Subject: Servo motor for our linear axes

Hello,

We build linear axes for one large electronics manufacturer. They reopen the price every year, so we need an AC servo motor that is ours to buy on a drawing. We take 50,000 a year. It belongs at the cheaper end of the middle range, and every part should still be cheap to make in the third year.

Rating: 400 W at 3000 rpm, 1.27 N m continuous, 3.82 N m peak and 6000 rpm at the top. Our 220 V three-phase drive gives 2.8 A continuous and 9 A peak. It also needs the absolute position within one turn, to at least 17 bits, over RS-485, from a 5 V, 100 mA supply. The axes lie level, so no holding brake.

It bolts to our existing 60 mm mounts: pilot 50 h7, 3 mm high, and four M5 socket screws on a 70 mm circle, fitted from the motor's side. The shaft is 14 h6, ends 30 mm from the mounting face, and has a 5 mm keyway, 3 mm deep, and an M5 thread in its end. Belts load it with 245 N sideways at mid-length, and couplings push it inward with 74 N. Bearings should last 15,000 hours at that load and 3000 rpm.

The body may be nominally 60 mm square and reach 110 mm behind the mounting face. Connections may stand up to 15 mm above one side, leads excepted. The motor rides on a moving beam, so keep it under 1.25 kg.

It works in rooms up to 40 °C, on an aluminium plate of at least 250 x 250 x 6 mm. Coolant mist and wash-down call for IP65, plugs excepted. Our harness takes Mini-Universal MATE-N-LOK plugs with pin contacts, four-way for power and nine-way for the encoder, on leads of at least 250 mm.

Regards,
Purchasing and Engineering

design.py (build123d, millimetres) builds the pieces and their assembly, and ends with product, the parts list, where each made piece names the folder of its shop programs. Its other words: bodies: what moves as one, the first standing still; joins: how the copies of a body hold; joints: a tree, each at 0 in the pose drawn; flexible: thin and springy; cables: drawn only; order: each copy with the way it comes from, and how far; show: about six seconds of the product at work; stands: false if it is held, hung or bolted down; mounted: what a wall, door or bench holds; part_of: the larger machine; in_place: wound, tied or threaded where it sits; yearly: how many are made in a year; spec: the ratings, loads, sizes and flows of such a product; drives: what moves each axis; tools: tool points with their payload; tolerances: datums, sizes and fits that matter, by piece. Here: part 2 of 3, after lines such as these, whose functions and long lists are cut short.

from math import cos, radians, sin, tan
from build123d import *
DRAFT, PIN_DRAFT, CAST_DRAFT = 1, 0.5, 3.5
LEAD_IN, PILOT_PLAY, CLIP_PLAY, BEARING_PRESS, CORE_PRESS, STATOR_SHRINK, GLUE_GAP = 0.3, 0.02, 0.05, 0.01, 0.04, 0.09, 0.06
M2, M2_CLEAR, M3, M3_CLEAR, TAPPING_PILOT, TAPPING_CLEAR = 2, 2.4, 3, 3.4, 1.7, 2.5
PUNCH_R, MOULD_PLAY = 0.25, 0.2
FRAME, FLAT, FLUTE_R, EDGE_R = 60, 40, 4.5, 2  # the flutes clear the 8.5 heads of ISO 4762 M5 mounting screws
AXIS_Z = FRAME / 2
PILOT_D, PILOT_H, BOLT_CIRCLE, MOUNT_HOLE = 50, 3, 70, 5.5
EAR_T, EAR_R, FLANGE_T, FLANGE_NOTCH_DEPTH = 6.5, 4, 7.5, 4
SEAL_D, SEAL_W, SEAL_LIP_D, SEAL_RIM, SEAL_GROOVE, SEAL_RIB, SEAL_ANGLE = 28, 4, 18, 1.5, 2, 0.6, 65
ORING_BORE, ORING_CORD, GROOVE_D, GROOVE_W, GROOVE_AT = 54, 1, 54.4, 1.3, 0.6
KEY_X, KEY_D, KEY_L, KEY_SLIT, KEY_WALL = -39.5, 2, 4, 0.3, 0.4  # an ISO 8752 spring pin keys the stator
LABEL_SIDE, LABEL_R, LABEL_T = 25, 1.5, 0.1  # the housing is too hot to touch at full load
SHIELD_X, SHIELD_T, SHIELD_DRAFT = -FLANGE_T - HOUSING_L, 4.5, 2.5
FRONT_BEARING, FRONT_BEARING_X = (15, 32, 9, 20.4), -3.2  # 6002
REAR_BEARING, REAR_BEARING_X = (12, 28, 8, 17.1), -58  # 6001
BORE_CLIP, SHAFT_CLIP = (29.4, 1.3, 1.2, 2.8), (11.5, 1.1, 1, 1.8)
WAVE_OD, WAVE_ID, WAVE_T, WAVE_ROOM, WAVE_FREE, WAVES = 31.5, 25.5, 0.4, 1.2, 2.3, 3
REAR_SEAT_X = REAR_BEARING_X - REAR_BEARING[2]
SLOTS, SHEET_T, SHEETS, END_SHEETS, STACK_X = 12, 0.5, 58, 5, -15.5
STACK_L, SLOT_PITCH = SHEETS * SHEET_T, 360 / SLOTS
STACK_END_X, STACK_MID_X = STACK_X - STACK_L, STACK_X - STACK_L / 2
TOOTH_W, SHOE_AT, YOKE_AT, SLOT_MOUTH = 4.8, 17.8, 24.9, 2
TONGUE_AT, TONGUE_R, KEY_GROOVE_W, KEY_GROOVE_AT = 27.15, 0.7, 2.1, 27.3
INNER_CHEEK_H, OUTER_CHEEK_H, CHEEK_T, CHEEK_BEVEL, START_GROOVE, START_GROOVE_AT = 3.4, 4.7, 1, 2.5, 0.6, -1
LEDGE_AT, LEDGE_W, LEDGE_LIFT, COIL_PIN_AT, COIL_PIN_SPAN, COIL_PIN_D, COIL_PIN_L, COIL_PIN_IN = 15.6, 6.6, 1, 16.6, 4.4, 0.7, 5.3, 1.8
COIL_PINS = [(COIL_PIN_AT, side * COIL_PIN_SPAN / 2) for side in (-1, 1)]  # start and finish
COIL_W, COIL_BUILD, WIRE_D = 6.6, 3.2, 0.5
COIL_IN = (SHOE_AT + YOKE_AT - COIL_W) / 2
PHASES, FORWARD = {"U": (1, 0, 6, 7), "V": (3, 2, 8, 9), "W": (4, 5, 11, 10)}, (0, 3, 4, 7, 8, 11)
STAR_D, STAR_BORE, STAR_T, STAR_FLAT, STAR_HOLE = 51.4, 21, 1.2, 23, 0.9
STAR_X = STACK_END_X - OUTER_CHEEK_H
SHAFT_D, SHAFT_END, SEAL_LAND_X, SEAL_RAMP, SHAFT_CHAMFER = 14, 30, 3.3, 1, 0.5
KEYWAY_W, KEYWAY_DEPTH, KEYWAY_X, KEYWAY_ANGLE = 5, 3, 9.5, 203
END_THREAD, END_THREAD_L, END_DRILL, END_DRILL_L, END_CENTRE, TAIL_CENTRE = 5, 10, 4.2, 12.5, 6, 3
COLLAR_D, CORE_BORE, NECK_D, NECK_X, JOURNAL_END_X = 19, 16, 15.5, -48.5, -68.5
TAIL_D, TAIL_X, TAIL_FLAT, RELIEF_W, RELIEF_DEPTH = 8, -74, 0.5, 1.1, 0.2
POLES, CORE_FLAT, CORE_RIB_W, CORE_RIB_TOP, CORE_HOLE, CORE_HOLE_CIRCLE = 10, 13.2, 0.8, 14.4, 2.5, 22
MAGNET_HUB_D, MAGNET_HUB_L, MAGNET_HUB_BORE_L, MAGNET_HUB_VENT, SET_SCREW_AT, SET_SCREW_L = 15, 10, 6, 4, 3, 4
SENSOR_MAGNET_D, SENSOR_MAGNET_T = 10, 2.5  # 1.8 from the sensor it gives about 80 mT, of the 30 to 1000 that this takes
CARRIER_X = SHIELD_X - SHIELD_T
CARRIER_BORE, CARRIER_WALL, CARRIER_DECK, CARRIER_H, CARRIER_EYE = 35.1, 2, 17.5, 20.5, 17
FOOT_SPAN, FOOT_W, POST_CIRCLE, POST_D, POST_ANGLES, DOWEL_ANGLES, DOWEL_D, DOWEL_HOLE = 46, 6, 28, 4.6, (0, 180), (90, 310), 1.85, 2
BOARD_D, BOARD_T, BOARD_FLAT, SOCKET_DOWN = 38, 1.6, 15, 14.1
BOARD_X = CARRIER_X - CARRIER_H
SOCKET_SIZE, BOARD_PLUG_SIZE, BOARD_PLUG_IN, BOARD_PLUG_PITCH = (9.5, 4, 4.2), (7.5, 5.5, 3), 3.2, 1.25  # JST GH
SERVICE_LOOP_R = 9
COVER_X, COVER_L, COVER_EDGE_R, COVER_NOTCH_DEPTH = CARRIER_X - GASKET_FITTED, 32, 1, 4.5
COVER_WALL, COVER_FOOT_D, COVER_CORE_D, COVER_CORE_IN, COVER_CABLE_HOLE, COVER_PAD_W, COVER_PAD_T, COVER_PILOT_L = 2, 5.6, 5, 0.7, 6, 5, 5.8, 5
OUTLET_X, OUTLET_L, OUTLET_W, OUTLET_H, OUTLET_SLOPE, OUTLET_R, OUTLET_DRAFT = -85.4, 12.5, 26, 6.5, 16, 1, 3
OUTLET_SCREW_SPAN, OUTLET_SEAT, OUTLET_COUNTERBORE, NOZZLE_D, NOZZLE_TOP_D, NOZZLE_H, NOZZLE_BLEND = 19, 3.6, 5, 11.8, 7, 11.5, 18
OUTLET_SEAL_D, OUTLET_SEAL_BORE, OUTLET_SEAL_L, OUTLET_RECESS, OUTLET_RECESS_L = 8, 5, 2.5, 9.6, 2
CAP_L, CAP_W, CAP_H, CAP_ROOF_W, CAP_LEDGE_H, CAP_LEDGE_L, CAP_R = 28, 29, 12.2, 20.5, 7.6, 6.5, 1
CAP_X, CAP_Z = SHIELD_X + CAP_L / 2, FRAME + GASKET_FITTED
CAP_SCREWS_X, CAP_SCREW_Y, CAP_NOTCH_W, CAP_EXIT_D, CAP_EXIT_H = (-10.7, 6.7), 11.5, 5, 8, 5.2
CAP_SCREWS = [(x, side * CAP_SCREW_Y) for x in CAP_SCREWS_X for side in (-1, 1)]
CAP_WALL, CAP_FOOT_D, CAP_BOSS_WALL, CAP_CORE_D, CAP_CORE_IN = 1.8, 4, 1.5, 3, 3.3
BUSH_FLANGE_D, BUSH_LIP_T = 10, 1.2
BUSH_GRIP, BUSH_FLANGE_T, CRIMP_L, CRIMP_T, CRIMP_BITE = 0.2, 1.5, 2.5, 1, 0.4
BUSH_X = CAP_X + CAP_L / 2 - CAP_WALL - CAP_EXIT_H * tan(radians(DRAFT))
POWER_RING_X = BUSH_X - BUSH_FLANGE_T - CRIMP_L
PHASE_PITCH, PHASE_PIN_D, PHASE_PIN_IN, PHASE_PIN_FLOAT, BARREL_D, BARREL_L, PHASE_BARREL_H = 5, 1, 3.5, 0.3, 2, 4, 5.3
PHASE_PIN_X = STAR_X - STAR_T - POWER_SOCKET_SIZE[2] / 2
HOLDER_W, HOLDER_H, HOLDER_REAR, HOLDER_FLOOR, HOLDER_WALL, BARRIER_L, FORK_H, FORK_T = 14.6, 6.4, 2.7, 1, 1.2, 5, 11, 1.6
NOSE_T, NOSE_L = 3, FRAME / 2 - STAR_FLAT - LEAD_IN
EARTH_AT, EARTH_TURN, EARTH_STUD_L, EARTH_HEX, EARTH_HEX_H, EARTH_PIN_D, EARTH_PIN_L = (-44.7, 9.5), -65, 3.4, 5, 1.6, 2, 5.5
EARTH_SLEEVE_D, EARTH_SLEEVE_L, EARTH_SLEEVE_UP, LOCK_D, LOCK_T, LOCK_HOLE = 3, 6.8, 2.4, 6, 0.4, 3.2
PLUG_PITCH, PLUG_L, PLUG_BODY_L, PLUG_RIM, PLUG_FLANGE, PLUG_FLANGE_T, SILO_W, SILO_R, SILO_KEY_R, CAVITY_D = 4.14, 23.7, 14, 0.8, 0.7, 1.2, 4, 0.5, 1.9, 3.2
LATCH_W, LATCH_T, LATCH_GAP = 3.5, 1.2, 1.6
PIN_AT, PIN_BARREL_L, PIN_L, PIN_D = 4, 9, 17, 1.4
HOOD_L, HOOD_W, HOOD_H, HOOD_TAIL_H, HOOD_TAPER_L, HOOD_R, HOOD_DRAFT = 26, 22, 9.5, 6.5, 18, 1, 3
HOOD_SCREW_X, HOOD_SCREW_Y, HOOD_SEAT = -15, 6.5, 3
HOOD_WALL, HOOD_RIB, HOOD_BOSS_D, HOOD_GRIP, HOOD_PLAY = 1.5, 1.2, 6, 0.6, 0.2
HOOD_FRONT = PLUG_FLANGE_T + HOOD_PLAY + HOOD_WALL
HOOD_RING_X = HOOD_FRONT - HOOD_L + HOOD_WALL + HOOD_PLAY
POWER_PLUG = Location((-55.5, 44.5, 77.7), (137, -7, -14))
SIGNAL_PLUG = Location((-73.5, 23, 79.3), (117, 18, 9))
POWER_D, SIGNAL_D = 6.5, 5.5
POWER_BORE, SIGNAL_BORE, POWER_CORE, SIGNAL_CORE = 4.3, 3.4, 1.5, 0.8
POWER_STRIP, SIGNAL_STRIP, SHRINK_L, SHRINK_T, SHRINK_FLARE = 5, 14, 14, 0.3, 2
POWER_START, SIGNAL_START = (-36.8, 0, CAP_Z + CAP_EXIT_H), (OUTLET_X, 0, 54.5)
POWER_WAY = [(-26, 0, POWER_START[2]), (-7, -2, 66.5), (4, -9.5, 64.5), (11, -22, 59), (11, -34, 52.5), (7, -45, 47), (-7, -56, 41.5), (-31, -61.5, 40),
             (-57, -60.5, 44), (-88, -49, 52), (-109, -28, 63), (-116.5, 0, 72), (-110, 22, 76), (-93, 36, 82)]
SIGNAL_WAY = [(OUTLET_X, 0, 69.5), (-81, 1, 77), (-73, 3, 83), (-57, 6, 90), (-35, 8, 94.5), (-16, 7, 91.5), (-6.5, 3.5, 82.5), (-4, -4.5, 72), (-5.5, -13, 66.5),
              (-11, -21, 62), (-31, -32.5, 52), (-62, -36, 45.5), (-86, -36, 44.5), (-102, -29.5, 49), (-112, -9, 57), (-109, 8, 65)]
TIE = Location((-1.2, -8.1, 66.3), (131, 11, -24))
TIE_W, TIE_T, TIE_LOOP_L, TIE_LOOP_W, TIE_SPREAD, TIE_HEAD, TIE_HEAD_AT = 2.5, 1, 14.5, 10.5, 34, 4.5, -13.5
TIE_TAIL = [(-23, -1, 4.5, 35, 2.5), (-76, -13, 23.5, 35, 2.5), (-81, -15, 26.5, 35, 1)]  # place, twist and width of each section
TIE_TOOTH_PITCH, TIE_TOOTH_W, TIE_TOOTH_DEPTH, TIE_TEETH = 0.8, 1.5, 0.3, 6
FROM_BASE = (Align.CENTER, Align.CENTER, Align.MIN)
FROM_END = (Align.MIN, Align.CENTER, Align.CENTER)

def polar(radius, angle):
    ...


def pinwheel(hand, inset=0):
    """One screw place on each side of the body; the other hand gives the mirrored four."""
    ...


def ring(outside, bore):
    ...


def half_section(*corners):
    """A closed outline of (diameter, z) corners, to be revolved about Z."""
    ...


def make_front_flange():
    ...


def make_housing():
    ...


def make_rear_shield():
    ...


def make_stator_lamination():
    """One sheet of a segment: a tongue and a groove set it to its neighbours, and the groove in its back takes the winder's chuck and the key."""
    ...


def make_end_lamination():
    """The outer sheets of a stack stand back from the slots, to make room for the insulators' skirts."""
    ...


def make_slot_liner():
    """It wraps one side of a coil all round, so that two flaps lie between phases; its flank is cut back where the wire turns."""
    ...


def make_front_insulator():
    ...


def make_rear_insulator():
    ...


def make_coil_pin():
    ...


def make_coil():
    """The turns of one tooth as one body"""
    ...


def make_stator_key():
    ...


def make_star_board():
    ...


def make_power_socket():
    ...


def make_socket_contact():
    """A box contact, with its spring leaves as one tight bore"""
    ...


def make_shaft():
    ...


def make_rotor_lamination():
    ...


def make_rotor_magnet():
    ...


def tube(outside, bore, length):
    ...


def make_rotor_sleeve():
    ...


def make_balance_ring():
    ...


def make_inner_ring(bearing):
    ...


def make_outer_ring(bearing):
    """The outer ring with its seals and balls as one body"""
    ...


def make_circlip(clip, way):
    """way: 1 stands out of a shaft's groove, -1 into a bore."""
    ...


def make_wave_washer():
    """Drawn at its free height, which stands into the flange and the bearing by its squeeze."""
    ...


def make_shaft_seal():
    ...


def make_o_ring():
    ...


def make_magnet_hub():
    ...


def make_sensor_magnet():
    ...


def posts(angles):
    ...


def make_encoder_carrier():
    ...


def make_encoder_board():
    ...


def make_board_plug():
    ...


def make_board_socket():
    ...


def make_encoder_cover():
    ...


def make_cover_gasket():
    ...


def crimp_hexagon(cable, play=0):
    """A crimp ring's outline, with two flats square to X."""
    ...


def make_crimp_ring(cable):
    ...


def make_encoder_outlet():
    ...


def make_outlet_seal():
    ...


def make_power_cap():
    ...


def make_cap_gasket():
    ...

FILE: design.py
def make_cable_bush():
    """A grommet, with a flange inside the cap's wall and a rounded lip outside."""
    bore, outside, end = POWER_D - BUSH_GRIP, CAP_EXIT_D + BUSH_GRIP, CAP_WALL + BUSH_LIP_T
    with BuildPart() as bush:
        revolve(half_section((bore, -BUSH_FLANGE_T), (BUSH_FLANGE_D, -BUSH_FLANGE_T), (BUSH_FLANGE_D, 0), (outside, 0), (outside, CAP_WALL),
                             (BUSH_FLANGE_D, CAP_WALL), (BUSH_FLANGE_D, end), (bore, end)), Axis.Z)
        fillet(bush.edges().group_by(Axis.Z)[-1].sort_by(SortBy.RADIUS)[-1], 0.75 * BUSH_LIP_T)
    return bush.part


def make_contact_holder():
    """A tray inside the cap, about the middle phase pin. Its nose lines the housing's slot, and its fork takes the crimp ring against push and twist."""
    ring_at, earth = POWER_RING_X - PHASE_PIN_X - MOULD_PLAY / 2, (EARTH_AT[0] - PHASE_PIN_X, EARTH_AT[1])
    front, gap, from_rear = ring_at + CRIMP_L - MOULD_PLAY, POWER_D + 2 * CRIMP_T + MOULD_PLAY / 2, (Align.MIN, Align.CENTER)
    with BuildPart() as holder:
        with Locations((-HOLDER_REAR, 0)):
            Box(HOLDER_REAR + front, HOLDER_W, HOLDER_FLOOR, align=(Align.MIN, Align.CENTER, Align.MIN))
        # Side walls, barriers between the phases, a comb that keeps the pins' barrels in line, and the earth sleeve's silo
        with BuildSketch(Plane.XY.offset(HOLDER_FLOOR)):
            with Locations((-HOLDER_REAR, 0)):
                Rectangle(HOLDER_REAR + ring_at, HOLDER_W, align=from_rear)
            with Locations((HOLDER_WALL - HOLDER_REAR, 0)):
                Rectangle(CAP_L, HOLDER_W - 2 * HOLDER_WALL, align=from_rear, mode=Mode.SUBTRACT)
                with GridLocations(0, PHASE_PITCH, 1, 2):
                    Rectangle(BARRIER_L + HOLDER_REAR - HOLDER_WALL, HOLDER_WALL, align=from_rear)
            with Locations((BARREL_L - HOLDER_WALL, 0)):
                Rectangle(HOLDER_WALL, 2 * PHASE_PITCH, align=from_rear)
                with GridLocations(0, PHASE_PITCH, 1, len(PHASES)):
                    Rectangle(HOLDER_WALL, BARREL_D + MOULD_PLAY / 2, align=from_rear, mode=Mode.SUBTRACT)
            with Locations(earth):
                Circle(EARTH_SLEEVE_D / 2 + HOLDER_WALL)
        extrude(amount=HOLDER_H - HOLDER_FLOOR, taper=PIN_DRAFT)
        with BuildSketch(Plane.XY.offset(HOLDER_FLOOR)):
            with Locations((ring_at - FORK_T, 0)):
                Rectangle(front - ring_at + FORK_T, gap + 2 * FORK_T, align=from_rear)
                Rectangle(FORK_T, HOLDER_W, align=from_rear)
            with Locations((ring_at, 0)):
                Rectangle(CAP_L, gap, align=from_rear, mode=Mode.SUBTRACT)
        extrude(amount=FORK_H - HOLDER_FLOOR, taper=PIN_DRAFT)
        # The notch pinches the jacket, which keeps the tray in the cap until it is plugged on
        with BuildSketch(Plane.YZ.offset(ring_at)):
            with Locations((0, POWER_START[2] - FRAME)):
                Circle((POWER_D - CRIMP_BITE) / 2)
                Trapezoid(POWER_D - CRIMP_BITE, FORK_H, 90 + DRAFT, align=(Align.CENTER, Align.MIN))
        extrude(amount=FORK_T, both=True, mode=Mode.SUBTRACT)
        # The nose, and the bed above it that the pins' barrels lie on
        with BuildSketch():
            SlotOverall(HOLDER_W, NOSE_T, rotation=90)
        extrude(amount=-NOSE_L, taper=PIN_DRAFT)
        chamfer(holder.edges().group_by(Axis.Z)[0], LEAD_IN)
        with BuildSketch(Plane.XY.offset(HOLDER_FLOOR)):
            Rectangle(NOSE_T + MOULD_PLAY, HOLDER_W - HOLDER_WALL)
        extrude(amount=PHASE_BARREL_H - BARREL_D / 2 - HOLDER_FLOOR, taper=PIN_DRAFT)
        with GridLocations(0, PHASE_PITCH, 1, len(PHASES)):
            Hole((PHASE_PIN_D + PHASE_PIN_FLOAT) / 2)
        with Locations(earth):
            Hole((EARTH_SLEEVE_D + PHASE_PIN_FLOAT) / 2)
            Cylinder(LOCK_D / 2 + MOULD_PLAY, EARTH_SLEEVE_UP, align=FROM_BASE, mode=Mode.SUBTRACT)
        with Locations((KEY_X - PHASE_PIN_X, 0)):
            Hole(KEY_D / 2 + LEAD_IN)
    return holder.part


def crimp_barrel(height):
    """A contact's barrel, which lies along X."""
    with BuildPart() as barrel:
        with BuildSketch(Plane.YZ.offset(-BARREL_D / 2)):
            with Locations((0, height)):
                Circle(BARREL_D / 2)
        extrude(amount=BARREL_D / 2 + BARREL_L)
    return barrel.part


def make_phase_pin():
    tip = STAR_FLAT - PHASE_PIN_IN - FRAME / 2
    with BuildPart() as pin:
        revolve(half_section((0, tip), (PHASE_PIN_D / 2, tip), (PHASE_PIN_D, tip + LEAD_IN), (PHASE_PIN_D, PHASE_BARREL_H), (0, PHASE_BARREL_H)), Axis.Z)
        add(crimp_barrel(PHASE_BARREL_H))
    return pin.part


def make_earth_pin():
    top = EARTH_HEX_H + EARTH_PIN_L
    with BuildPart() as pin:
        revolve(half_section((0, -EARTH_STUD_L), (M3, -EARTH_STUD_L), (M3, 0), (EARTH_PIN_D, 0), (EARTH_PIN_D, top - 2 * LEAD_IN), (EARTH_PIN_D / 2, top), (0, top)), Axis.Z)
        with BuildSketch():
            RegularPolygon(EARTH_HEX / 2, 6, major_radius=False)
        extrude(amount=EARTH_HEX_H)
    return pin.part


def make_earth_sleeve():
    with BuildPart() as sleeve:
        add(crimp_barrel(HOLDER_H + BARREL_D / 2))
        with Locations((0, 0, EARTH_SLEEVE_UP)):
            Cylinder(EARTH_SLEEVE_D / 2, EARTH_SLEEVE_L, align=FROM_BASE)
            Cylinder(EARTH_PIN_D / 2, EARTH_PIN_L, align=FROM_BASE, mode=Mode.SUBTRACT)
        chamfer(sleeve.edges().group_by(Axis.Z)[0].sort_by(SortBy.RADIUS)[0], LEAD_IN)
    return sleeve.part


def plug_width(rows):
    return rows * PLUG_PITCH + 2 * PLUG_RIM


def plug_ways(rows):
    return [((i - (rows - 1) / 2) * PLUG_PITCH, (j - (rows - 1) / 2) * PLUG_PITCH) for i in range(rows) for j in range(rows)]


def make_plug(rows):
    width = plug_width(rows)
    back = -width / 2 - LATCH_GAP
    with BuildPart() as plug:
        with BuildSketch(Plane.YZ):
            RectangleRounded(width, width, SILO_R)
        extrude(amount=PLUG_BODY_L)
        Box(PLUG_FLANGE_T, width + 2 * PLUG_FLANGE, width, align=FROM_END)
        # The silos are square, but D-shaped in the row away from the latch: the plug enters its socket one way only
        with BuildSketch(Plane.YZ) as silos:
            with Locations(plug_ways(rows)):
                Rectangle(SILO_W, SILO_W)
            keys = silos.vertices().group_by(Axis.Y)[-2]
            others = [corner for corner in silos.vertices() if corner not in keys]
            fillet(keys, SILO_KEY_R)
            fillet([silos.vertices().sort_by_distance(corner)[0] for corner in others], SILO_R)
        extrude(amount=PLUG_L)
        with Locations(Plane.YZ), Locations(plug_ways(rows)):
            Hole(CAVITY_D / 2)
        # The latch rocks on a web, and its hook has a ramp
        with BuildSketch(Plane.XZ):
            Polygon((PIN_AT, back), (PIN_AT, back - LATCH_T), (PLUG_L, back - LATCH_T), (PLUG_L, back - LEAD_IN), (PLUG_L - 2 * LATCH_T, back + LATCH_T),
                    (PLUG_L - 2 * LATCH_T, back), align=None)
            with Locations((PLUG_L / 2, back + LATCH_GAP / 2)):
                Rectangle(LATCH_T, LATCH_GAP)
        extrude(amount=LATCH_W / 2, both=True)
    return plug.part


def make_contact_pin():
    with BuildPart() as pin:
        revolve(half_section((0, 0), (CAVITY_D, 0), (CAVITY_D, PIN_BARREL_L), (PIN_D, PIN_BARREL_L), (PIN_D, PIN_L - LEAD_IN), (PIN_D / 2, PIN_L), (0, PIN_L)), Axis.Z)
    return pin.part


def hood_body(inset=0, lean=HOOD_DRAFT):
    """Half of the hood as a solid, square at the plug and thinner toward the cable."""
    tail = HOOD_FRONT - HOOD_L
    with BuildPart() as body:
        with BuildSketch():
            with Locations((tail + HOOD_L / 2, 0)):
                RectangleRounded(HOOD_L - 2 * inset, HOOD_W - 2 * inset, HOOD_R)
        extrude(amount=HOOD_H - inset, taper=lean)
        with BuildSketch(Plane.XZ):
            Polygon((tail, HOOD_TAIL_H - inset), (tail + HOOD_TAPER_L, HOOD_H - inset), (tail, HOOD_H + HOOD_WALL), align=None)
        extrude(amount=HOOD_W, both=True, mode=Mode.SUBTRACT)
    return body.part


def make_hood_half():
    window = plug_width(3) + HOOD_PLAY
    screw, thread = (HOOD_SCREW_X, -HOOD_SCREW_Y), (HOOD_SCREW_X, HOOD_SCREW_Y)
    with BuildPart() as room:
        add(hood_body(HOOD_WALL, DRAFT))
        # Two screw bosses, a rib behind each side of the plug's flange, and a bed for the lead's crimp ring
        with BuildSketch():
            for (x, y), across in ((screw, OUTLET_COUNTERBORE + 2 * HOOD_R), (thread, HOOD_BOSS_D)):
                SlotCenterPoint((x, 2 * y), (x, y), across)
            with Locations((HOOD_RIB / 2 - HOOD_WALL, 0)), GridLocations(0, window + HOOD_BOSS_D - HOOD_WALL, 1, 2):
                Rectangle(HOOD_RIB, HOOD_BOSS_D)
            with Locations((HOOD_RING_X + CRIMP_L / 2, 0)):
                Rectangle(CRIMP_L + HOOD_PLAY + 2 * HOOD_RIB, SIGNAL_D + 2 * (CRIMP_T + HOOD_WALL + HOOD_PLAY))
        extrude(amount=HOOD_H, taper=-DRAFT, mode=Mode.SUBTRACT)
    with BuildPart() as hood:
        add(hood_body())
        add(room.part, mode=Mode.SUBTRACT)
        with BuildSketch(Plane.YZ.offset(HOOD_FRONT)):
            Trapezoid(window * (1 + tan(radians(DRAFT))), window / 2, 90 - DRAFT, align=(Align.CENTER, Align.MIN))
        extrude(amount=-HOOD_WALL - PLUG_FLANGE_T / 2, mode=Mode.SUBTRACT)
        with Locations(Plane.YZ.offset(HOOD_FRONT - HOOD_L)):
            Cylinder((SIGNAL_D - HOOD_GRIP) / 2, HOOD_L / 2, mode=Mode.SUBTRACT)
        with BuildSketch():
            with Locations((HOOD_RING_X + CRIMP_L / 2, 0)):
                Rectangle(CRIMP_L + HOOD_PLAY, HOOD_W)
        pocket = extrude(amount=HOOD_H, taper=PIN_DRAFT, mode=Mode.PRIVATE)
        add(pocket & extrude(Rot(Y=90) * crimp_hexagon(SIGNAL_D, HOOD_PLAY), amount=HOOD_L, both=True, mode=Mode.PRIVATE), mode=Mode.SUBTRACT)
        with Locations(screw):
            Hole(TAPPING_CLEAR / 2)
        with Locations((*screw, HOOD_SEAT)):
            Cone(OUTLET_COUNTERBORE / 2, OUTLET_COUNTERBORE / 2 + HOOD_H * tan(radians(DRAFT)), HOOD_H, align=FROM_BASE, mode=Mode.SUBTRACT)
        with Locations(thread):
            Cylinder(TAPPING_PILOT / 2, HOOD_TAIL_H - LEAD_IN, align=FROM_BASE, mode=Mode.SUBTRACT)
    return hood.part


def lead_path(start, way, plug, strip):
    """A lead's centre line: straight out of the motor, round its loop and straight into the plug."""
    entry, end = (plug * Pos(X=-strip - SHRINK_L + PIN_AT)).position, (plug * Pos(X=-strip)).position
    with BuildLine() as path:
        first = Line(start, way[0])
        Spline(*way, entry, tangents=(first % 1, (end - entry).normalized()), tangent_scalars=(1, 1))
        Line(entry, end)
    return path.wire()


POWER_PATH = lead_path(POWER_START, POWER_WAY, POWER_PLUG, POWER_STRIP)
SIGNAL_PATH = lead_path(SIGNAL_START, SIGNAL_WAY, SIGNAL_PLUG, SIGNAL_STRIP)


def make_cable(path, outside, bore):
    with BuildPart() as jacket:
        sweep(Plane(path @ 0, z_dir=path % 0) * ring(outside, bore), path)
    return jacket.part


def make_shrink_sleeve():
    outside, mouth = POWER_D + 2 * SHRINK_T, plug_width(2)
    with BuildPart() as sleeve:
        revolve(half_section((POWER_D, 0), (mouth, 0), (outside, SHRINK_FLARE), (outside, SHRINK_L), (POWER_D, SHRINK_L)), Axis.Z)
    return sleeve.part


def make_cable_tie():
    with BuildPart() as tie:
        with BuildSketch():
            for strap, mode in ((TIE_T, Mode.ADD), (0, Mode.SUBTRACT)):
                x, y = polar(TIE_LOOP_W / 2 + strap, 90 + TIE_SPREAD)
                SlotOverall(TIE_LOOP_L + 2 * strap, TIE_LOOP_W + 2 * strap, mode=mode)
                with Locations(((TIE_LOOP_W - TIE_LOOP_L) / 2, 0)):
                    Polygon((x, -y), (x, y), (x - y / tan(radians(TIE_SPREAD)), 0), align=None, mode=mode)
        extrude(amount=TIE_W / 2, both=True)
        # The ratchet's teeth inside the loop
        with BuildSketch():
            with GridLocations(TIE_TOOTH_PITCH, TIE_LOOP_W, TIE_TEETH, 2):
                Rectangle(TIE_TOOTH_PITCH / 2, 2 * TIE_TOOTH_DEPTH)
        extrude(amount=TIE_TOOTH_W / 2, both=True, mode=Mode.SUBTRACT)
        with BuildSketch():
            with Locations((TIE_HEAD_AT, 0)):
                RectangleRounded(TIE_HEAD, TIE_HEAD - TIE_T, TIE_T / 2)
        extrude(amount=TIE_HEAD / 2, both=True)
        for x, y, z, twist, width in [(TIE_HEAD_AT - TIE_HEAD / 2, 0, 0, 0, TIE_W), *TIE_TAIL]:
            with BuildSketch(Plane.YZ.offset(x)):
                with Locations((y, z)):
                    Rectangle(TIE_T, width, rotation=twist)
        loft(ruled=True)
    return tie.part


def make_warning_label():
    """The hot-surface sign, a triangle with one corner up."""
    with BuildPart() as label:
        with BuildSketch() as outline:
            Polygon(*[polar(LABEL_SIDE / 2 / cos(radians(30)), angle) for angle in (90, 210, 330)], align=None)
            fillet(outline.vertices(), LABEL_R)
        extrude(amount=LABEL_T)
    return label.part


def make_cap_screw(thread, length, head, key):
    with BuildPart() as screw:
        revolve(half_section((0, thread), (head - thread / 5, thread), (head, 0.9 * thread), (head, 0), (thread, 0), (thread, -length), (0, -length)), Axis.Z)
        with BuildSketch(Plane.XY.offset(thread)):
            RegularPolygon(key / 2, 6, major_radius=False)
        extrude(amount=-thread / 2, mode=Mode.SUBTRACT)
    return screw.part


def make_pan_screw(thread, length, head, height):
    with BuildPart() as screw:
        revolve(half_section((0, height), (head, height), (head, 0), (thread, 0), (thread, -length), (0, -length)), Axis.Z)
        fillet(screw.edges().filter_by(GeomType.CIRCLE).sort_by(Axis.Z)[-1], height / 2)
        with Locations((0, 0, height)), PolarLocations(0, 2, angular_range=180):
            Box(thread, thread / 4, height, mode=Mode.SUBTRACT)
    return screw.part


def make_set_screw():
    with BuildPart() as screw:
        Cylinder(M3 / 2, SET_SCREW_L, align=(Align.CENTER, Align.CENTER, Align.MAX))
        with BuildSketch():
            RegularPolygon(M3 / 4, 6, major_radius=False)
        extrude(amount=-SET_SCREW_L / 3, mode=Mode.SUBTRACT)
    return screw.part


def facing_front(x, turn=0):
    """A place on the motor's axis, with the piece's Z toward the shaft's end and its Y up."""
    return Location(Plane((x, 0, AXIS_Z), x_dir=(0, 1, 0), z_dir=(1, 0, 0))) * Rot(Z=turn)


def facing_rear(x, turn=0):
    """A place on the motor's axis, with the piece's Z toward the encoder and its Y up."""
    return Location(Plane((x, 0, AXIS_Z), x_dir=(0, -1, 0), z_dir=(-1, 0, 0))) * Rot(Z=turn)


TEETH = [k * SLOT_PITCH for k in range(SLOTS)]
END_LAYERS, MIDDLE_LAYERS = [*range(END_SHEETS), *range(SHEETS - END_SHEETS, SHEETS)], range(END_SHEETS, SHEETS - END_SHEETS)
EARTH = Pos(*EARTH_AT, FRAME) * Rot(Z=EARTH_TURN)
PHASE_PINS = [Pos(PHASE_PIN_X, k * PHASE_PITCH, FRAME) for k in (-1, 0, 1)]
POWER_SOCKET = facing_rear(STAR_X - STAR_T) * Pos(Y=STAR_FLAT)
MAGNET_HUB = facing_rear(JOURNAL_END_X, 180 - KEYWAY_ANGLE)
SOCKET = facing_rear(BOARD_X - BOARD_T) * Pos(Y=-SOCKET_DOWN)
BUSH = Pos(BUSH_X, 0, POWER_START[2]) * Rot(Y=90)
COVER_CEILING = FRAME - COVER_WALL - (COVER_X - OUTLET_X + COVER_CABLE_HOLE / 2) * tan(radians(DRAFT))
POWER_WAYS = plug_ways(2)  # U, V, W and earth
SIGNAL_WAYS = [plug_ways(3)[k] for k in (0, 1, 2, 8, 6)]  # 5 V, ground, data plus, data minus and screen


def route(*stations):
    """A cable's way through (point, heading) stations on the fixed body."""
    return [["stator", [round(v, 2) for v in Vector(point)], [round(v, 3) for v in Vector(heading).normalized()]] for point, heading in stations]


def laid_up(path, first, plug, way):
    """The stations of one core, from its offset in the jacket's mouth, along the lead, to its contact."""
    steps, face = round(path.length / 5), Plane(plug)
    contact = face.y_dir * way[0] + face.z_dir * way[1]
    centres, offsets = [(path @ (k / steps), path % (k / steps)) for k in range(steps + 1)], [Vector(first)]
    for _, heading in centres[1:]:
        offsets.append((offsets[-1] - heading * offsets[-1].dot(heading)).normalized() * offsets[0].length)
    twist = offsets[-1].get_signed_angle(contact, face.x_dir)
    stations = [(centre + off.rotate(Axis((0, 0, 0), heading), twist * k / steps), heading) for k, ((centre, heading), off) in enumerate(zip(centres, offsets))]
    return stations + [(face.origin + contact + face.x_dir * PIN_AT, face.x_dir)]


def power_cores():
    """U, V, W and earth run from their contacts in the cap into the jacket; none enters the motor."""
    lay = 0.52 * POWER_CORE
    barrels = [Plane(pin * Pos(BARREL_L, 0, PHASE_BARREL_H)) for pin in PHASE_PINS] + [Plane(EARTH * Pos(BARREL_L, 0, HOLDER_H + BARREL_D / 2))]
    cores = []
    for barrel, (across, high), way, colour in zip(barrels, ((-1, -1), (-1, 1), (1, -1), (1, 1)), POWER_WAYS, ("red", "white", "black", "green")):
        stations = [(barrel.origin, barrel.x_dir), *laid_up(POWER_PATH, (0, across * lay, high * lay), POWER_PLUG, way)]
        cores.append({"d": POWER_CORE, "finish": f"{colour} plastic", "through": route(*stations)})
    return cores


def signal_cores():
    """Five cores leave the board's plug downward, turn, and make a full loop behind the board: over 90 long, to plug in with the cover 60 away."""
    bend, cores = 3.3 * SIGNAL_CORE, []
    for k, (way, colour) in enumerate(zip(SIGNAL_WAYS, ("red", "black", "blue", "white", "grey"))):
        x, y, z = (SOCKET * Pos((k - 2) * BOARD_PLUG_PITCH, BOARD_PLUG_IN - BOARD_PLUG_SIZE[1], SOCKET_SIZE[2] / 2)).position
        loop = [Plane(facing_rear(x - 2 * bend + bend * turn / 360) * Pos(X=-SERVICE_LOOP_R) * Rot(Z=turn) * Pos(X=SERVICE_LOOP_R - y)) for turn in range(0, 361, 45)]
        stations = [((x, y, z), (0, 0, -1)), ((x - bend, y, z - bend), (-1, 0, 0)), ((x - 2 * bend, y, z), (0, 0, 1)), *[(place.origin, place.y_dir) for place in loop],
                    *laid_up(SIGNAL_PATH, polar(SIGNAL_CORE, 72 * (2 - k)), SIGNAL_PLUG, way)]
        cores.append({"d": SIGNAL_CORE, "finish": f"{colour} plastic", "through": route(*stations)})
    return cores


def coil_ends():
    """Each coil's start and finish are wrapped round its own two pins; the star board makes all crossovers."""
    wrap, wires = INNER_CHEEK_H + WIRE_D, []
    for tooth in TEETH:
        leaves = (SHOE_AT, START_GROOVE_AT, INNER_CHEEK_H - WIRE_D), (COIL_IN + COIL_W / 2, COIL_PINS[1][1], wrap)
        for leave, pin in zip(leaves, COIL_PINS):
            start, end = ((facing_rear(STACK_END_X, tooth) * Pos(point)).position for point in (leave, (*pin, wrap)))
            wires.append({"d": WIRE_D, "finish": "copper", "through": route((start, end - start), (end, end - start))})
    return wires


if __name__ == "__main__":
    stator_lamination, end_lamination, rotor_lamination, slot_liner = make_stator_lamination(), make_end_lamination(), make_rotor_lamination(), make_slot_liner()
    front_insulator, rear_insulator, coil, coil_pin = make_front_insulator(), make_rear_insulator(), make_coil(), make_coil_pin()
    phase_pin, socket_contact, signal_ring = make_phase_pin(), make_socket_contact(), make_crimp_ring(SIGNAL_D)
    rotor_magnet, balance_ring, o_ring, hood_half, contact_pin = make_rotor_magnet(), make_balance_ring(), make_o_ring(), make_hood_half(), make_contact_pin()
    shield_screw, cap_screw, carrier_screw = make_cap_screw(M3, 10, 5.5, 2.5), make_cap_screw(M2, 12, 3.8, 1.5), make_cap_screw(M2, 6, 3.8, 1.5)
    cover_screw = make_cap_screw(M3, 40, 5.5, 2.5)
    board_screw, tapping_screw = (make_pan_screw(2.2, length, 4.2, 1.8) for length in (6.5, 8))
    assembly = Compound(children=[
        facing_front(0) * make_front_flange(),  # Front flange-1
        facing_rear(-FLANGE_T) * make_housing(),  # Housing-1
        facing_rear(SHIELD_X) * make_rear_shield(),  # Rear shield-1
        *[facing_front(-FLANGE_NOTCH_DEPTH) * Pos(*place) * shield_screw for place in pinwheel(1)],  # Flange screw
        *[facing_rear(CARRIER_X) * Pos(*place) * shield_screw for place in pinwheel(-1)],  # Shield screw
        *[facing_rear(x) * o_ring for x in (-FLANGE_T - GROOVE_AT - GROOVE_W / 2, SHIELD_X + GROOVE_AT + GROOVE_W / 2)],  # O-ring
        facing_rear(PILOT_H, -SEAL_ANGLE) * make_shaft_seal(),  # Shaft seal-1
        *[facing_rear(STACK_X - k * SHEET_T, tooth) * stator_lamination for tooth in TEETH for k in MIDDLE_LAYERS],  # Stator lamination
        *[facing_rear(STACK_X - k * SHEET_T, tooth) * end_lamination for tooth in TEETH for k in END_LAYERS],  # End lamination
        *[facing_rear(STACK_X, tooth) * Rot(X=180) * front_insulator for tooth in TEETH],  # Front insulator
        *[facing_rear(STACK_END_X, tooth) * rear_insulator for tooth in TEETH],  # Rear insulator
        *[facing_rear(STACK_END_X, tooth) * Pos(*pin, INNER_CHEEK_H - COIL_PIN_IN) * coil_pin for tooth in TEETH for pin in COIL_PINS],  # Coil pin
        *[facing_rear(STACK_MID_X, tooth) * Rot(X=turn) * slot_liner for tooth in TEETH for turn in (0, 180)],  # Slot liner
        *[facing_rear(STACK_MID_X, tooth) * coil for tooth in TEETH],  # Stator coil
        Pos(KEY_X, 0, AXIS_Z + KEY_GROOVE_AT + GLUE_GAP) * make_stator_key(),  # Stator key-1
        facing_rear(STAR_X) * make_star_board(),  # Star board-1
        POWER_SOCKET * make_power_socket(),  # Power socket-1
        *[POWER_SOCKET * Pos(X=-k * PHASE_PITCH) * socket_contact for k in (-1, 0, 1)],  # Socket contact
        facing_front(0, KEYWAY_ANGLE) * make_shaft(),  # Shaft-1
        *[facing_rear(STACK_X - k * SHEET_T) * rotor_lamination for k in range(SHEETS)],  # Rotor lamination
        *[facing_rear(STACK_MID_X, k * 360 / POLES) * Pos(X=CORE_FLAT) * rotor_magnet for k in range(POLES)],  # Rotor magnet
        facing_rear(STACK_X) * make_rotor_sleeve(),  # Rotor sleeve-1
        *[place * balance_ring for place in (facing_front(STACK_X), facing_rear(STACK_END_X))],  # Balance ring
        facing_rear(FRONT_BEARING_X) * make_inner_ring(FRONT_BEARING),  # Front bearing inner ring-1
        facing_rear(FRONT_BEARING_X) * make_outer_ring(FRONT_BEARING),  # Front bearing outer ring-1
        facing_rear(REAR_BEARING_X) * make_inner_ring(REAR_BEARING),  # Rear bearing inner ring-1
        facing_rear(REAR_BEARING_X) * make_outer_ring(REAR_BEARING),  # Rear bearing outer ring-1
        facing_front(FRONT_BEARING_X + WAVE_ROOM / 2) * make_wave_washer(),  # Wave washer-1
        facing_front(REAR_BEARING_X) * make_circlip(BORE_CLIP, -1),  # Bore circlip-1
        facing_rear(REAR_SEAT_X) * make_circlip(SHAFT_CLIP, 1),  # Shaft circlip-1
        MAGNET_HUB * make_magnet_hub(),  # Magnet hub-1
        MAGNET_HUB * Pos(TAIL_D / 2 - TAIL_FLAT + SET_SCREW_L, 0, SET_SCREW_AT) * Rot(Y=90) * make_set_screw(),  # Set screw-1
        MAGNET_HUB * Pos(Z=MAGNET_HUB_L - SENSOR_MAGNET_T) * make_sensor_magnet(),  # Encoder magnet-1
        facing_rear(CARRIER_X) * make_encoder_carrier(),  # Encoder carrier-1
        *[facing_rear(CARRIER_X - CARRIER_WALL) * Pos(X=side * FOOT_SPAN / 2) * carrier_screw for side in (-1, 1)],  # Carrier screw
        facing_rear(BOARD_X) * make_encoder_board(),  # Encoder board-1
        *[facing_rear(BOARD_X - BOARD_T) * Pos(*place) * board_screw for place in posts(POST_ANGLES)],  # Board screw
        SOCKET * make_board_socket(),  # Board socket-1
        SOCKET * make_board_plug(),  # Board plug-1
        facing_rear(CARRIER_X) * make_cover_gasket(),  # Cover gasket-1
        facing_rear(COVER_X) * make_encoder_cover(),  # Encoder cover-1
        *[facing_rear(COVER_X - COVER_L) * Pos(*place) * cover_screw for place in pinwheel(1)],  # Cover screw
        Pos(OUTLET_X, 0, FRAME) * make_encoder_outlet(),  # Encoder outlet-1
        Pos(OUTLET_X, 0, FRAME) * make_outlet_seal(),  # Outlet seal-1
        *[Pos(OUTLET_X, side * OUTLET_SCREW_SPAN / 2, FRAME + OUTLET_SEAT) * tapping_screw for side in (-1, 1)],  # Outlet screw
        Pos() * make_cable(SIGNAL_PATH, SIGNAL_D, SIGNAL_BORE),  # Encoder cable-1
        *[place * signal_ring for place in (Pos(OUTLET_X, 0, FRAME + OUTLET_RECESS_L), SIGNAL_PLUG * Pos(X=HOOD_RING_X) * Rot(Y=90))],  # Signal crimp ring
        SIGNAL_PLUG * make_plug(3),  # Encoder plug-1
        *[SIGNAL_PLUG * Pos(PIN_AT, *way) * Rot(Y=90) * contact_pin for way in SIGNAL_WAYS],  # Signal contact
        *[SIGNAL_PLUG * Rot(X=turn) * hood_half for turn in (0, 180)],  # Hood half
        *[SIGNAL_PLUG * Rot(X=turn) * Pos(HOOD_SCREW_X, -HOOD_SCREW_Y, HOOD_SEAT) * tapping_screw for turn in (0, 180)],  # Hood screw
        Pos(CAP_X, 0, FRAME) * make_cap_gasket(),  # Cap gasket-1
        Pos(CAP_X, 0, CAP_Z) * make_power_cap(),  # Power cap-1
        *[Pos(CAP_X + x, y, CAP_Z + CAP_LEDGE_H) * cap_screw for x, y in CAP_SCREWS],  # Cap screw
        BUSH * make_cable_bush(),  # Cable bush-1
        Pos() * make_cable(POWER_PATH, POWER_D, POWER_BORE),  # Power cable-1
        BUSH * Pos(Z=POWER_RING_X - BUSH_X) * Rot(Z=90) * make_crimp_ring(POWER_D),  # Power crimp ring-1
        PHASE_PINS[1] * make_contact_holder(),  # Contact holder-1
        *[place * phase_pin for place in PHASE_PINS],  # Phase pin
        POWER_PLUG * Rot(Y=-90) * make_shrink_sleeve(),  # Shrink sleeve-1
        POWER_PLUG * make_plug(2),  # Power plug-1
        *[POWER_PLUG * Pos(PIN_AT, *way) * Rot(Y=90) * contact_pin for way in POWER_WAYS],  # Power contact
        TIE * make_cable_tie(),  # Cable tie-1
        EARTH * tube(LOCK_D, LOCK_HOLE, LOCK_T),  # Earth lock washer-1
        EARTH * Pos(Z=LOCK_T) * make_earth_pin(),  # Earth pin-1
        EARTH * make_earth_sleeve(),  # Earth sleeve-1
        Location(Plane((STACK_MID_X, FRAME / 2, AXIS_Z), x_dir=(-1, 0, 0), z_dir=(0, 1, 0))) * make_warning_label(),  # Warning label-1
    ])


def copies(name, count):
    return [f"{name}-{k + 1}" for k in range(count)]


def put(names, way, travel):
    return {"put": [names] if isinstance(names, str) else names, "from": list(way), "travel": travel}


def fit(diameter, z, band, roughness=1.6):
    return {"at": [-diameter / 2, 0, z], "size": band, "ra": roughness}


def held(point, band):
    return {"at": list(point), "place": band}


def stack(k):
    """The sheets of one segment, from front to rear."""
    ends, middle = (names[k * len(names) // SLOTS:(k + 1) * len(names) // SLOTS] for names in (END_LAMINATIONS, STATOR_LAMINATIONS))
    return [*ends[:END_SHEETS], *middle, *ends[END_SHEETS:]]


def wound_segment(k):
    """A segment is wound on a spindle, open on all sides; its liners' flaps are closed over the finished coil."""
    across, first, *others = Plane(facing_rear(0, TEETH[k])).y_dir, *stack(k)
    return {"group": f"segment {k + 1}", "steps": [
        {"put": [first]},
        *[put(sheet, REAR, 5) for sheet in others],
        put(f"Front insulator-{k + 1}", FRONT, 10),
        put(f"@bobbin {k + 1}", REAR, 10),
        put(LINERS[2 * k], across, 10),
        put(LINERS[2 * k + 1], -across, 10),
        {"put": [COILS[k]], "in_place": "wound"}]}


FRONT, REAR, ABOVE, BELOW = (1, 0, 0), (-1, 0, 0), (0, 0, 1), (0, 0, -1)
STATOR_LAMINATIONS, END_LAMINATIONS = copies("Stator lamination", SLOTS * len(MIDDLE_LAYERS)), copies("End lamination", SLOTS * len(END_LAYERS))
ROTOR_SHEETS, MAGNETS = copies("Rotor lamination", SHEETS), copies("Rotor magnet", POLES)
COILS, LINERS, PINS = copies("Stator coil", SLOTS), copies("Slot liner", 2 * SLOTS), copies("Coil pin", 2 * SLOTS)
POWER_CONNECTOR = "Mini-Universal MATE-N-LOK plug 172167, 4 ways, with pin contacts, 600 V 9 A"
SIGNAL_CONNECTOR = "Mini-Universal MATE-N-LOK plug 172169, 9 ways, with pin contacts"
PHASE_CONNECTOR = "side-entry board socket for 1 mm pins, 3 ways, 5 mm pitch, 250 V 9 A, 150 C"
BOARD_CONNECTOR = "JST GH connector, 5 ways, keyed and latching: socket SM05B-GHS-TB and plug GHR-05V-S"
BLACK, GENERAL = "#1b1d1e plastic", "ISO 2768-mK"

product = {
    "name": "AC servo motor, 60 mm frame, 400 W",
    "yearly": 50000,
    "pieces": {
        "Front flange": {"folder": "front_flange", "material": "aluminium A380", "finish": "aluminium"},
        "Housing": {"folder": "housing", "material": "aluminium 6063-T6", "finish": "#1e2221 paint"},
        "Rear shield": {"folder": "rear_shield", "material": "aluminium A380", "finish": "aluminium"},
        # All laminations are phosphated to insulate them, and bonded into packs
        "Stator lamination": {"folder": "stator_lamination", "material": "electrical steel M400-50A", "finish": "steel"},
        "End lamination": {"folder": "end_lamination", "material": "electrical steel M400-50A", "finish": "steel"},
        "Rotor lamination": {"folder": "rotor_lamination", "material": "electrical steel M400-50A", "finish": "steel"},
        "Slot liner": {"folder": "slot_liner", "material": "PET", "finish": "white plastic"},
        "Front insulator": {"folder": "front_insulator", "material": "PBT-GF30 V0", "finish": "#e6e0cc plastic"},
        "Rear insulator": {"folder": "rear_insulator", "material": "PBT-GF30 V0", "finish": "#e6e0cc plastic"},
        "Star board": {"folder": "star_board", "material": "FR4", "finish": "green plastic"},  # high-Tg laminate, as the winding reaches 130 C

        "Shaft": {"folder": "shaft", "material": "steel C45", "finish": "steel",
                  "threads": [{"male": False, "d": END_THREAD, "pitch": 0.8, "from": [0, 0, SHAFT_END], "to": [0, 0, SHAFT_END - END_THREAD_L]}]},
        "Rotor sleeve": {"folder": "rotor_sleeve", "material": "stainless steel 304", "finish": "stainless steel"},
        "Balance ring": {"folder": "balance_ring", "material": "brass C260", "finish": "brass"},
        "Magnet hub": {"folder": "magnet_hub", "material": "brass C360", "finish": "brass"},
        "Encoder carrier": {"folder": "encoder_carrier", "material": "PBT-GF30", "finish": "dark grey plastic"},
        "Encoder board": {"folder": "encoder_board", "material": "FR4", "finish": "green plastic"},
        "Cover gasket": {"folder": "cover_gasket", "material": "rubber NBR", "finish": "black rubber"},
        "Encoder cover": {"folder": "encoder_cover", "material": "PBT-GF30", "finish": "#1e2221 plastic"},
        "Encoder outlet": {"folder": "encoder_outlet", "material": "PBT-GF30", "finish": BLACK},
        "Outlet seal": {"folder": "outlet_seal", "material": "rubber NBR", "finish": "black rubber"},
        "Hood half": {"folder": "hood_half", "material": "ABS", "finish": BLACK},
        "Cap gasket": {"folder": "cap_gasket", "material": "rubber NBR", "finish": "black rubber"},
        "Power cap": {"folder": "power_cap", "material": "PBT-GF30 V0", "finish": BLACK},
        "Contact holder": {"folder": "contact_holder", "material": "PBT-GF30 V0", "finish": BLACK},
        "Cable bush": {"folder": "cable_bush", "material": "rubber NBR", "finish": "black rubber"},
        "Stator coil": {"bought": "enamelled copper wire 0.5 mm, class F, 58 turns", "material": "copper", "finish": "copper", "grams": 8},
        "Coil pin": {"bought": "bobbin terminal pin 0.7 x 5.3, tinned", "material": "phosphor bronze", "finish": "tin", "grams": 0.02},
        "Stator key": {"bought": "spring pin ISO 8752 2 x 4", "material": "spring steel", "finish": "blackened steel", "grams": 0.06},
        "Rotor magnet": {"bought": "NdFeB loaf magnet N48SH, 28.7 x 7.6 x 3.1, ground to 0 / -0.05", "finish": "nickel", "grams": 4.6},
        "Encoder magnet": {"bought": "MAGNET 10x2.5"},  # magnetised across its diameter, in a 150 C grade
        "Front bearing inner ring": {"bought": "BEARING 6002"},
        "Front bearing outer ring": {"bought": "BEARING 6002"},
        "Rear bearing inner ring": {"bought": "BEARING 6001"},
        "Rear bearing outer ring": {"bought": "BEARING 6001"},
        "Wave washer": {"bought": "wave spring washer 31.5 x 25.5 x 0.4, 3 waves, 2.3 free, 78 N at 1.2", "material": "spring steel", "finish": "blackened steel", "grams": 0.85, "flexible": True},
        "Bore circlip": {"bought": "circlip DIN 472 28 x 1.2", "material": "spring steel", "finish": "blackened steel", "grams": 2, "flexible": True},
        "Shaft circlip": {"bought": "circlip DIN 471 12 x 1", "material": "spring steel", "finish": "blackened steel", "grams": 0.5, "flexible": True},
        "Shaft seal": {"bought": "rotary shaft lip seal 15 x 28 x 4, FKM", "material": "rubber FKM", "finish": "#3a2529 rubber", "grams": 3},
        "O-ring": {"bought": "ORING 54x1", "material": "rubber NBR"},
        # The screws in metal have a locking patch; it also seals the cap's threads, which run through the housing's wall
        "Flange screw": {"bought": "ISO4762 M3x10", "finish": "blackened steel"},
        "Shield screw": {"bought": "ISO4762 M3x10"},
        "Cover screw": {"bought": "ISO4762 M3x40", "finish": "blackened steel"},
        "Cap screw": {"bought": "ISO4762 M2x12", "finish": "blackened steel"},
        "Carrier screw": {"bought": "ISO4762 M2x6"},
        "Set screw": {"bought": "ISO4026 M3x4"},
        "Board screw": {"bought": "TAPPING 2.2x6.5"},
        "Outlet screw": {"bought": "TAPPING 2.2x8", "finish": "blackened steel"},
        "Hood screw": {"bought": "TAPPING 2.2x8", "finish": "blackened steel"},
        "Power socket": {"bought": PHASE_CONNECTOR, "material": "PPS-GF40", "finish": "black plastic", "grams": 0.2},
        "Socket contact": {"bought": PHASE_CONNECTOR, "material": "phosphor bronze", "finish": "gold", "grams": 0.07},
        "Phase pin": {"bought": "right-angle crimp pin contact 1 mm, for 0.5 mm2, 9 A", "material": "phosphor bronze", "finish": "gold", "grams": 0.2},
        "Earth pin": {"bought": "contact pin 2 mm with hexagon and M3 stud", "material": "brass C360", "finish": "nickel", "grams": 0.6,
                      "threads": [{"male": True, "d": M3, "pitch": 0.5, "from": [0, 0, 0], "to": [0, 0, -EARTH_STUD_L]}]},
        "Earth sleeve": {"bought": "right-angle crimp socket contact 2 mm, for 0.5 mm2", "material": "phosphor bronze", "finish": "nickel", "grams": 0.3},
        "Earth lock washer": {"bought": "serrated lock washer DIN 6798 A3.2", "material": "spring steel", "finish": "zinc steel", "grams": 0.06},
        "Power cable": {"bought": "servo power cable 4 x 0.5 mm2, 6.5 mm, 600 V, ETFE cores 150 C, jacket 105 C", "material": "TPU", "finish": "#121416 plastic", "grams": 20},
        "Encoder cable": {"bought": "screened signal cable 2 x 2 x 0.14 mm2, 5.5 mm, 105 C", "material": "TPU", "finish": "#121416 plastic", "grams": 13},
        "Power crimp ring": {"bought": "strain relief ring for 6.5 mm cable, crimped hexagonal", "material": "brass C260", "finish": "brass", "grams": 0.6},
        "Signal crimp ring": {"bought": "strain relief ring for 5.5 mm cable, crimped hexagonal", "material": "brass C260", "finish": "brass", "grams": 0.5},
        "Shrink sleeve": {"bought": "adhesive-lined heat-shrink tube 12/4", "material": "TPE", "finish": "black rubber", "grams": 0.1},
        "Power plug": {"bought": POWER_CONNECTOR, "material": "PA6 V0", "finish": "#ddd3b4 plastic", "grams": 1.6},
        "Power contact": {"bought": POWER_CONNECTOR, "material": "brass C260", "finish": "tin", "grams": 0.2},
        "Encoder plug": {"bought": SIGNAL_CONNECTOR, "material": "PA6 V0", "finish": "#ddd3b4 plastic", "grams": 3},
        "Signal contact": {"bought": SIGNAL_CONNECTOR, "material": "brass C260", "finish": "tin", "grams": 0.2},
        "Board socket": {"bought": BOARD_CONNECTOR, "finish": "#e6e0cc plastic", "grams": 0.2},
        "Board plug": {"bought": BOARD_CONNECTOR, "finish": "white plastic", "grams": 0.2},
        "Cable tie": {"bought": "cable tie 2.5 x 140", "material": "PA6", "finish": BLACK, "grams": 0.4, "flexible": True},
        "Warning label": {"bought": "hot-surface warning label ISO 7010 W017, 25 mm side, polyester, 150 C", "material": "PET", "finish": "#f5c400 plastic", "grams": 0.04},
    },
    "bodies": {
        "stator": ["Housing-1"],
        "rotor": ["Shaft-1", *ROTOR_SHEETS, *MAGNETS, "Rotor sleeve-1", *copies("Balance ring", 2), "Front bearing inner ring-1", "Rear bearing inner ring-1",
                  "Shaft circlip-1", "Magnet hub-1", "Set screw-1", "Encoder magnet-1"],
    },
    "joins": [
        *[[sheet, following, "glue"] for sheets in (*map(stack, range(SLOTS)), ROTOR_SHEETS) for sheet, following in zip(sheets, sheets[1:])],
        # The ring is bonded with a 180 C epoxy as it is shrunk in, 0.06 to 0.11 tight. At 100 C that fit loses 0.05: bond and key then carry the torque
        *[[sheet, "Housing-1", "glue"] for sheet in (*STATOR_LAMINATIONS, *END_LAMINATIONS)],
        ["Stator key-1", "Housing-1", "press"],
        *[[f"Rear insulator-{k // 2 + 1}", pin, "overmould"] for k, pin in enumerate(PINS)],
        *[[pin, "Star board-1", "solder"] for pin in PINS],
        *[[part, "Shaft-1", "press"] for part in (*ROTOR_SHEETS, "Front bearing inner ring-1", "Rear bearing inner ring-1")],
        ["Balance ring-1", ROTOR_SHEETS[0], "glue"],
        ["Balance ring-2", ROTOR_SHEETS[-1], "glue"],
        *[[magnet, "Rotor sleeve-1", "glue"] for magnet in MAGNETS],  # bonded to the core's flats too, between ribs that take their torque
        *[[contact, "Star board-1", "solder"] for contact in copies("Socket contact", len(PHASES))],
        ["Encoder magnet-1", "Magnet hub-1", "glue"],
        ["Shaft seal-1", "Front flange-1", "press"],
        ["Board socket-1", "Encoder board-1", "solder"],
        ["Power crimp ring-1", "Power cable-1", "crimp"],
        *[[crimp, "Encoder cable-1", "crimp"] for crimp in copies("Signal crimp ring", 2)],
        ["Shrink sleeve-1", "Power cable-1", "glue"],
        ["Shrink sleeve-1", "Power plug-1", "glue"],  # its lining only steadies the plug, which hangs on its four crimped contacts
        ["Hood half-1", "Encoder cable-1", "clamp"],
        ["Warning label-1", "Housing-1", "glue"],
    ],
    "joints": [{"name": "shaft", "type": "hinge", "on": "stator", "moves": "rotor", "at": [0, 0, AXIS_Z], "axis": [1, 0, 0]}],
    # Warm, 232 turns a phase give 1.28 N m at 2.8 A and 3.87 at 9 A; a cold phase has 1.65 ohms. The speed is the rated 3000 rpm; the top speed of 6000 induces 170 V.
    "drives": [{"joint": "shaft", "by": [COILS[0], MAGNETS[0]], "rated": 1.27, "peak": 3.82, "speed": 18000, "brake": False}],
    "tools": [{"on": "Shaft-1", "at": [SHAFT_END / 2, 0, AXIS_Z], "payload_kg": 25}],  # the shaft's rated radial load of 245 N
    # The servo drive stands in a cabinet of its own, with the fuses and the stop button that cuts its output.
    # Motor rail: three-phase PWM, 220 V, 2.8 A rated and 9 A peak; power plug, cores U, V and W, the cap's pins, star board, four coils a phase, star point.
    # Earth: the power lead's fourth core, to its own pin in the housing, under the cap.
    # Encoder rail: 5 V, 0.1 A from the drive; encoder plug, red and black cores, board plug, and a 3.3 V regulator for sensor, controller and transceiver.
    # Position: single-turn absolute, 21 bits, by RS-485 on the blue and white cores to the drive's encoder input; the grey core is the screen's drain. There is no brake and no fan.
    "cables": power_cores() + signal_cores() + coil_ends(),
    "order": [
        *[{"group": f"bobbin {k + 1}", "steps": [{"put": [f"Rear insulator-{k + 1}"]}, put(PINS[2 * k:2 * k + 2], REAR, 10)]} for k in range(SLOTS)],  # in the mould
        *map(wound_segment, range(SLOTS)),
        {"group": "stator pack", "steps": [{"put": ["@segment 1"]}, *[put(f"@segment {k + 1}", REAR, 45) for k in range(1, SLOTS)]]},  # round a mandrel
        {"group": "star", "steps": [{"put": ["Star board-1"]}, put(["Power socket-1", *copies("Socket contact", len(PHASES))], REAR, 10)]},
        {"group": "rotor core", "steps": [{"put": ROTOR_SHEETS[:1]}, *[put(sheet, REAR, 5) for sheet in ROTOR_SHEETS[1:]]]},
        {"group": "rotor", "steps": [
            {"put": ["Shaft-1"]},
            put("Balance ring-1", REAR, 65),
            put("@rotor core", REAR, 65),
            put(MAGNETS, REAR, 65),
            put("Rotor sleeve-1", REAR, 65),
            put("Balance ring-2", REAR, 35),
            put(["Front bearing inner ring-1", "Front bearing outer ring-1"], FRONT, 50)]},
        {"group": "rear end", "steps": [
            {"put": ["Rear shield-1"]},
            put(["Rear bearing inner ring-1", "Rear bearing outer ring-1"], FRONT, 20),
            put("Bore circlip-1", FRONT, 10),
            put("O-ring-2", FRONT, 10)]},
        {"group": "front end", "steps": [{"put": ["Front flange-1"]}, put("O-ring-1", REAR, 10), put("Wave washer-1", REAR, 15)]},
        {"group": "target", "steps": [{"put": ["Magnet hub-1"]}, put("Encoder magnet-1", REAR, 10)]},
        {"group": "encoder", "steps": [{"put": ["Encoder board-1"]}, put("Board socket-1", REAR, 10)]},
        {"group": "contacts", "steps": [{"put": ["Contact holder-1"]}, put([*copies("Phase pin", 3), "Earth sleeve-1"], ABOVE, 20)]},
        {"group": "cap", "steps": [
            {"put": ["Power cap-1"]},
            {"put": ["Cable bush-1"], "path": [[-6, 0, 0], [0, 0, -15]]},
            put("Power crimp ring-1", BELOW, 15),
            put("@contacts", BELOW, 15)]},
        {"group": "cover", "steps": [
            {"put": ["Encoder cover-1"]},
            put("Outlet seal-1", ABOVE, 10),
            put("Signal crimp ring-1", ABOVE, 10),
            put("Encoder outlet-1", ABOVE, 15),
            put(copies("Outlet screw", 2), ABOVE, 20)]},
        {"group": "hooded plug", "steps": [
            {"put": ["Hood half-2"]},
            put(["Encoder plug-1", *copies("Signal contact", len(SIGNAL_WAYS))], Plane(SIGNAL_PLUG).z_dir, 15),
            put("Signal crimp ring-2", Plane(SIGNAL_PLUG).z_dir, 15),
            put("Hood half-1", Plane(SIGNAL_PLUG).z_dir, 15),
            put("Hood screw-1", Plane(SIGNAL_PLUG).z_dir, 15),
            put("Hood screw-2", -Plane(SIGNAL_PLUG).z_dir, 15)]},
        {"put": ["Housing-1"]},
        put("Stator key-1", ABOVE, 10),
        put("@stator pack", FRONT, 50),  # the housing is at 150 C
        put("@star", REAR, 15),  # soldered from the open end; winding and board are then trickled with varnish, all but the socket
        put("Earth lock washer-1", ABOVE, 10),
        put("Earth pin-1", ABOVE, 10),
        put("@rear end", REAR, 20),
        put(copies("Shield screw", 4), REAR, 25),
        put("@rotor", FRONT, 75),
        put("Shaft circlip-1", REAR, 15),
        put("@front end", FRONT, 50),
        put(copies("Flange screw", 4), FRONT, 20),
        put("Shaft seal-1", FRONT, 35),
        put("@target", REAR, 15),
        put("Set screw-1", Plane(MAGNET_HUB).x_dir, 35),
        put("Encoder carrier-1", REAR, 25),
        put(copies("Carrier screw", 2), REAR, 30),
        put("@encoder", REAR, 10),
        put(copies("Board screw", 2), REAR, 15),
        put("Cover gasket-1", REAR, 35),
        put("Board plug-1", BELOW, 25),
        put("@cover", REAR, 35),
        put(copies("Cover screw", 4), REAR, 50),
        put("Cap gasket-1", ABOVE, 15),
        put("@cap", ABOVE, 20),
        put(copies("Cap screw", 4), ABOVE, 20),
        put("Warning label-1", (0, 1, 0), 10),
        # Each lead is threaded and crimped with its cap or cover, and plugged in as that goes on; only now is it coiled
        {"put": ["Power cable-1"], "in_place": "threaded"},
        put("Shrink sleeve-1", Plane(POWER_PLUG).x_dir, 20),
        put(["Power plug-1", *copies("Power contact", len(POWER_WAYS))], Plane(POWER_PLUG).x_dir, 20),
        {"put": ["Encoder cable-1"], "in_place": "threaded"},
        put("@hooded plug", Plane(SIGNAL_PLUG).x_dir, 10),  # the halves are screwed shut round the lead
        {"put": ["Cable tie-1"], "in_place": "tied"},
    ],
    "show": [{"move": {"shaft": 90}, "seconds": 0.8}, {"move": {"shaft": 180}, "seconds": 0.8}, {"move": {"shaft": -180}, "seconds": 1.4},
             {"move": {"shaft": 1080}, "seconds": 3, "steady": True}],
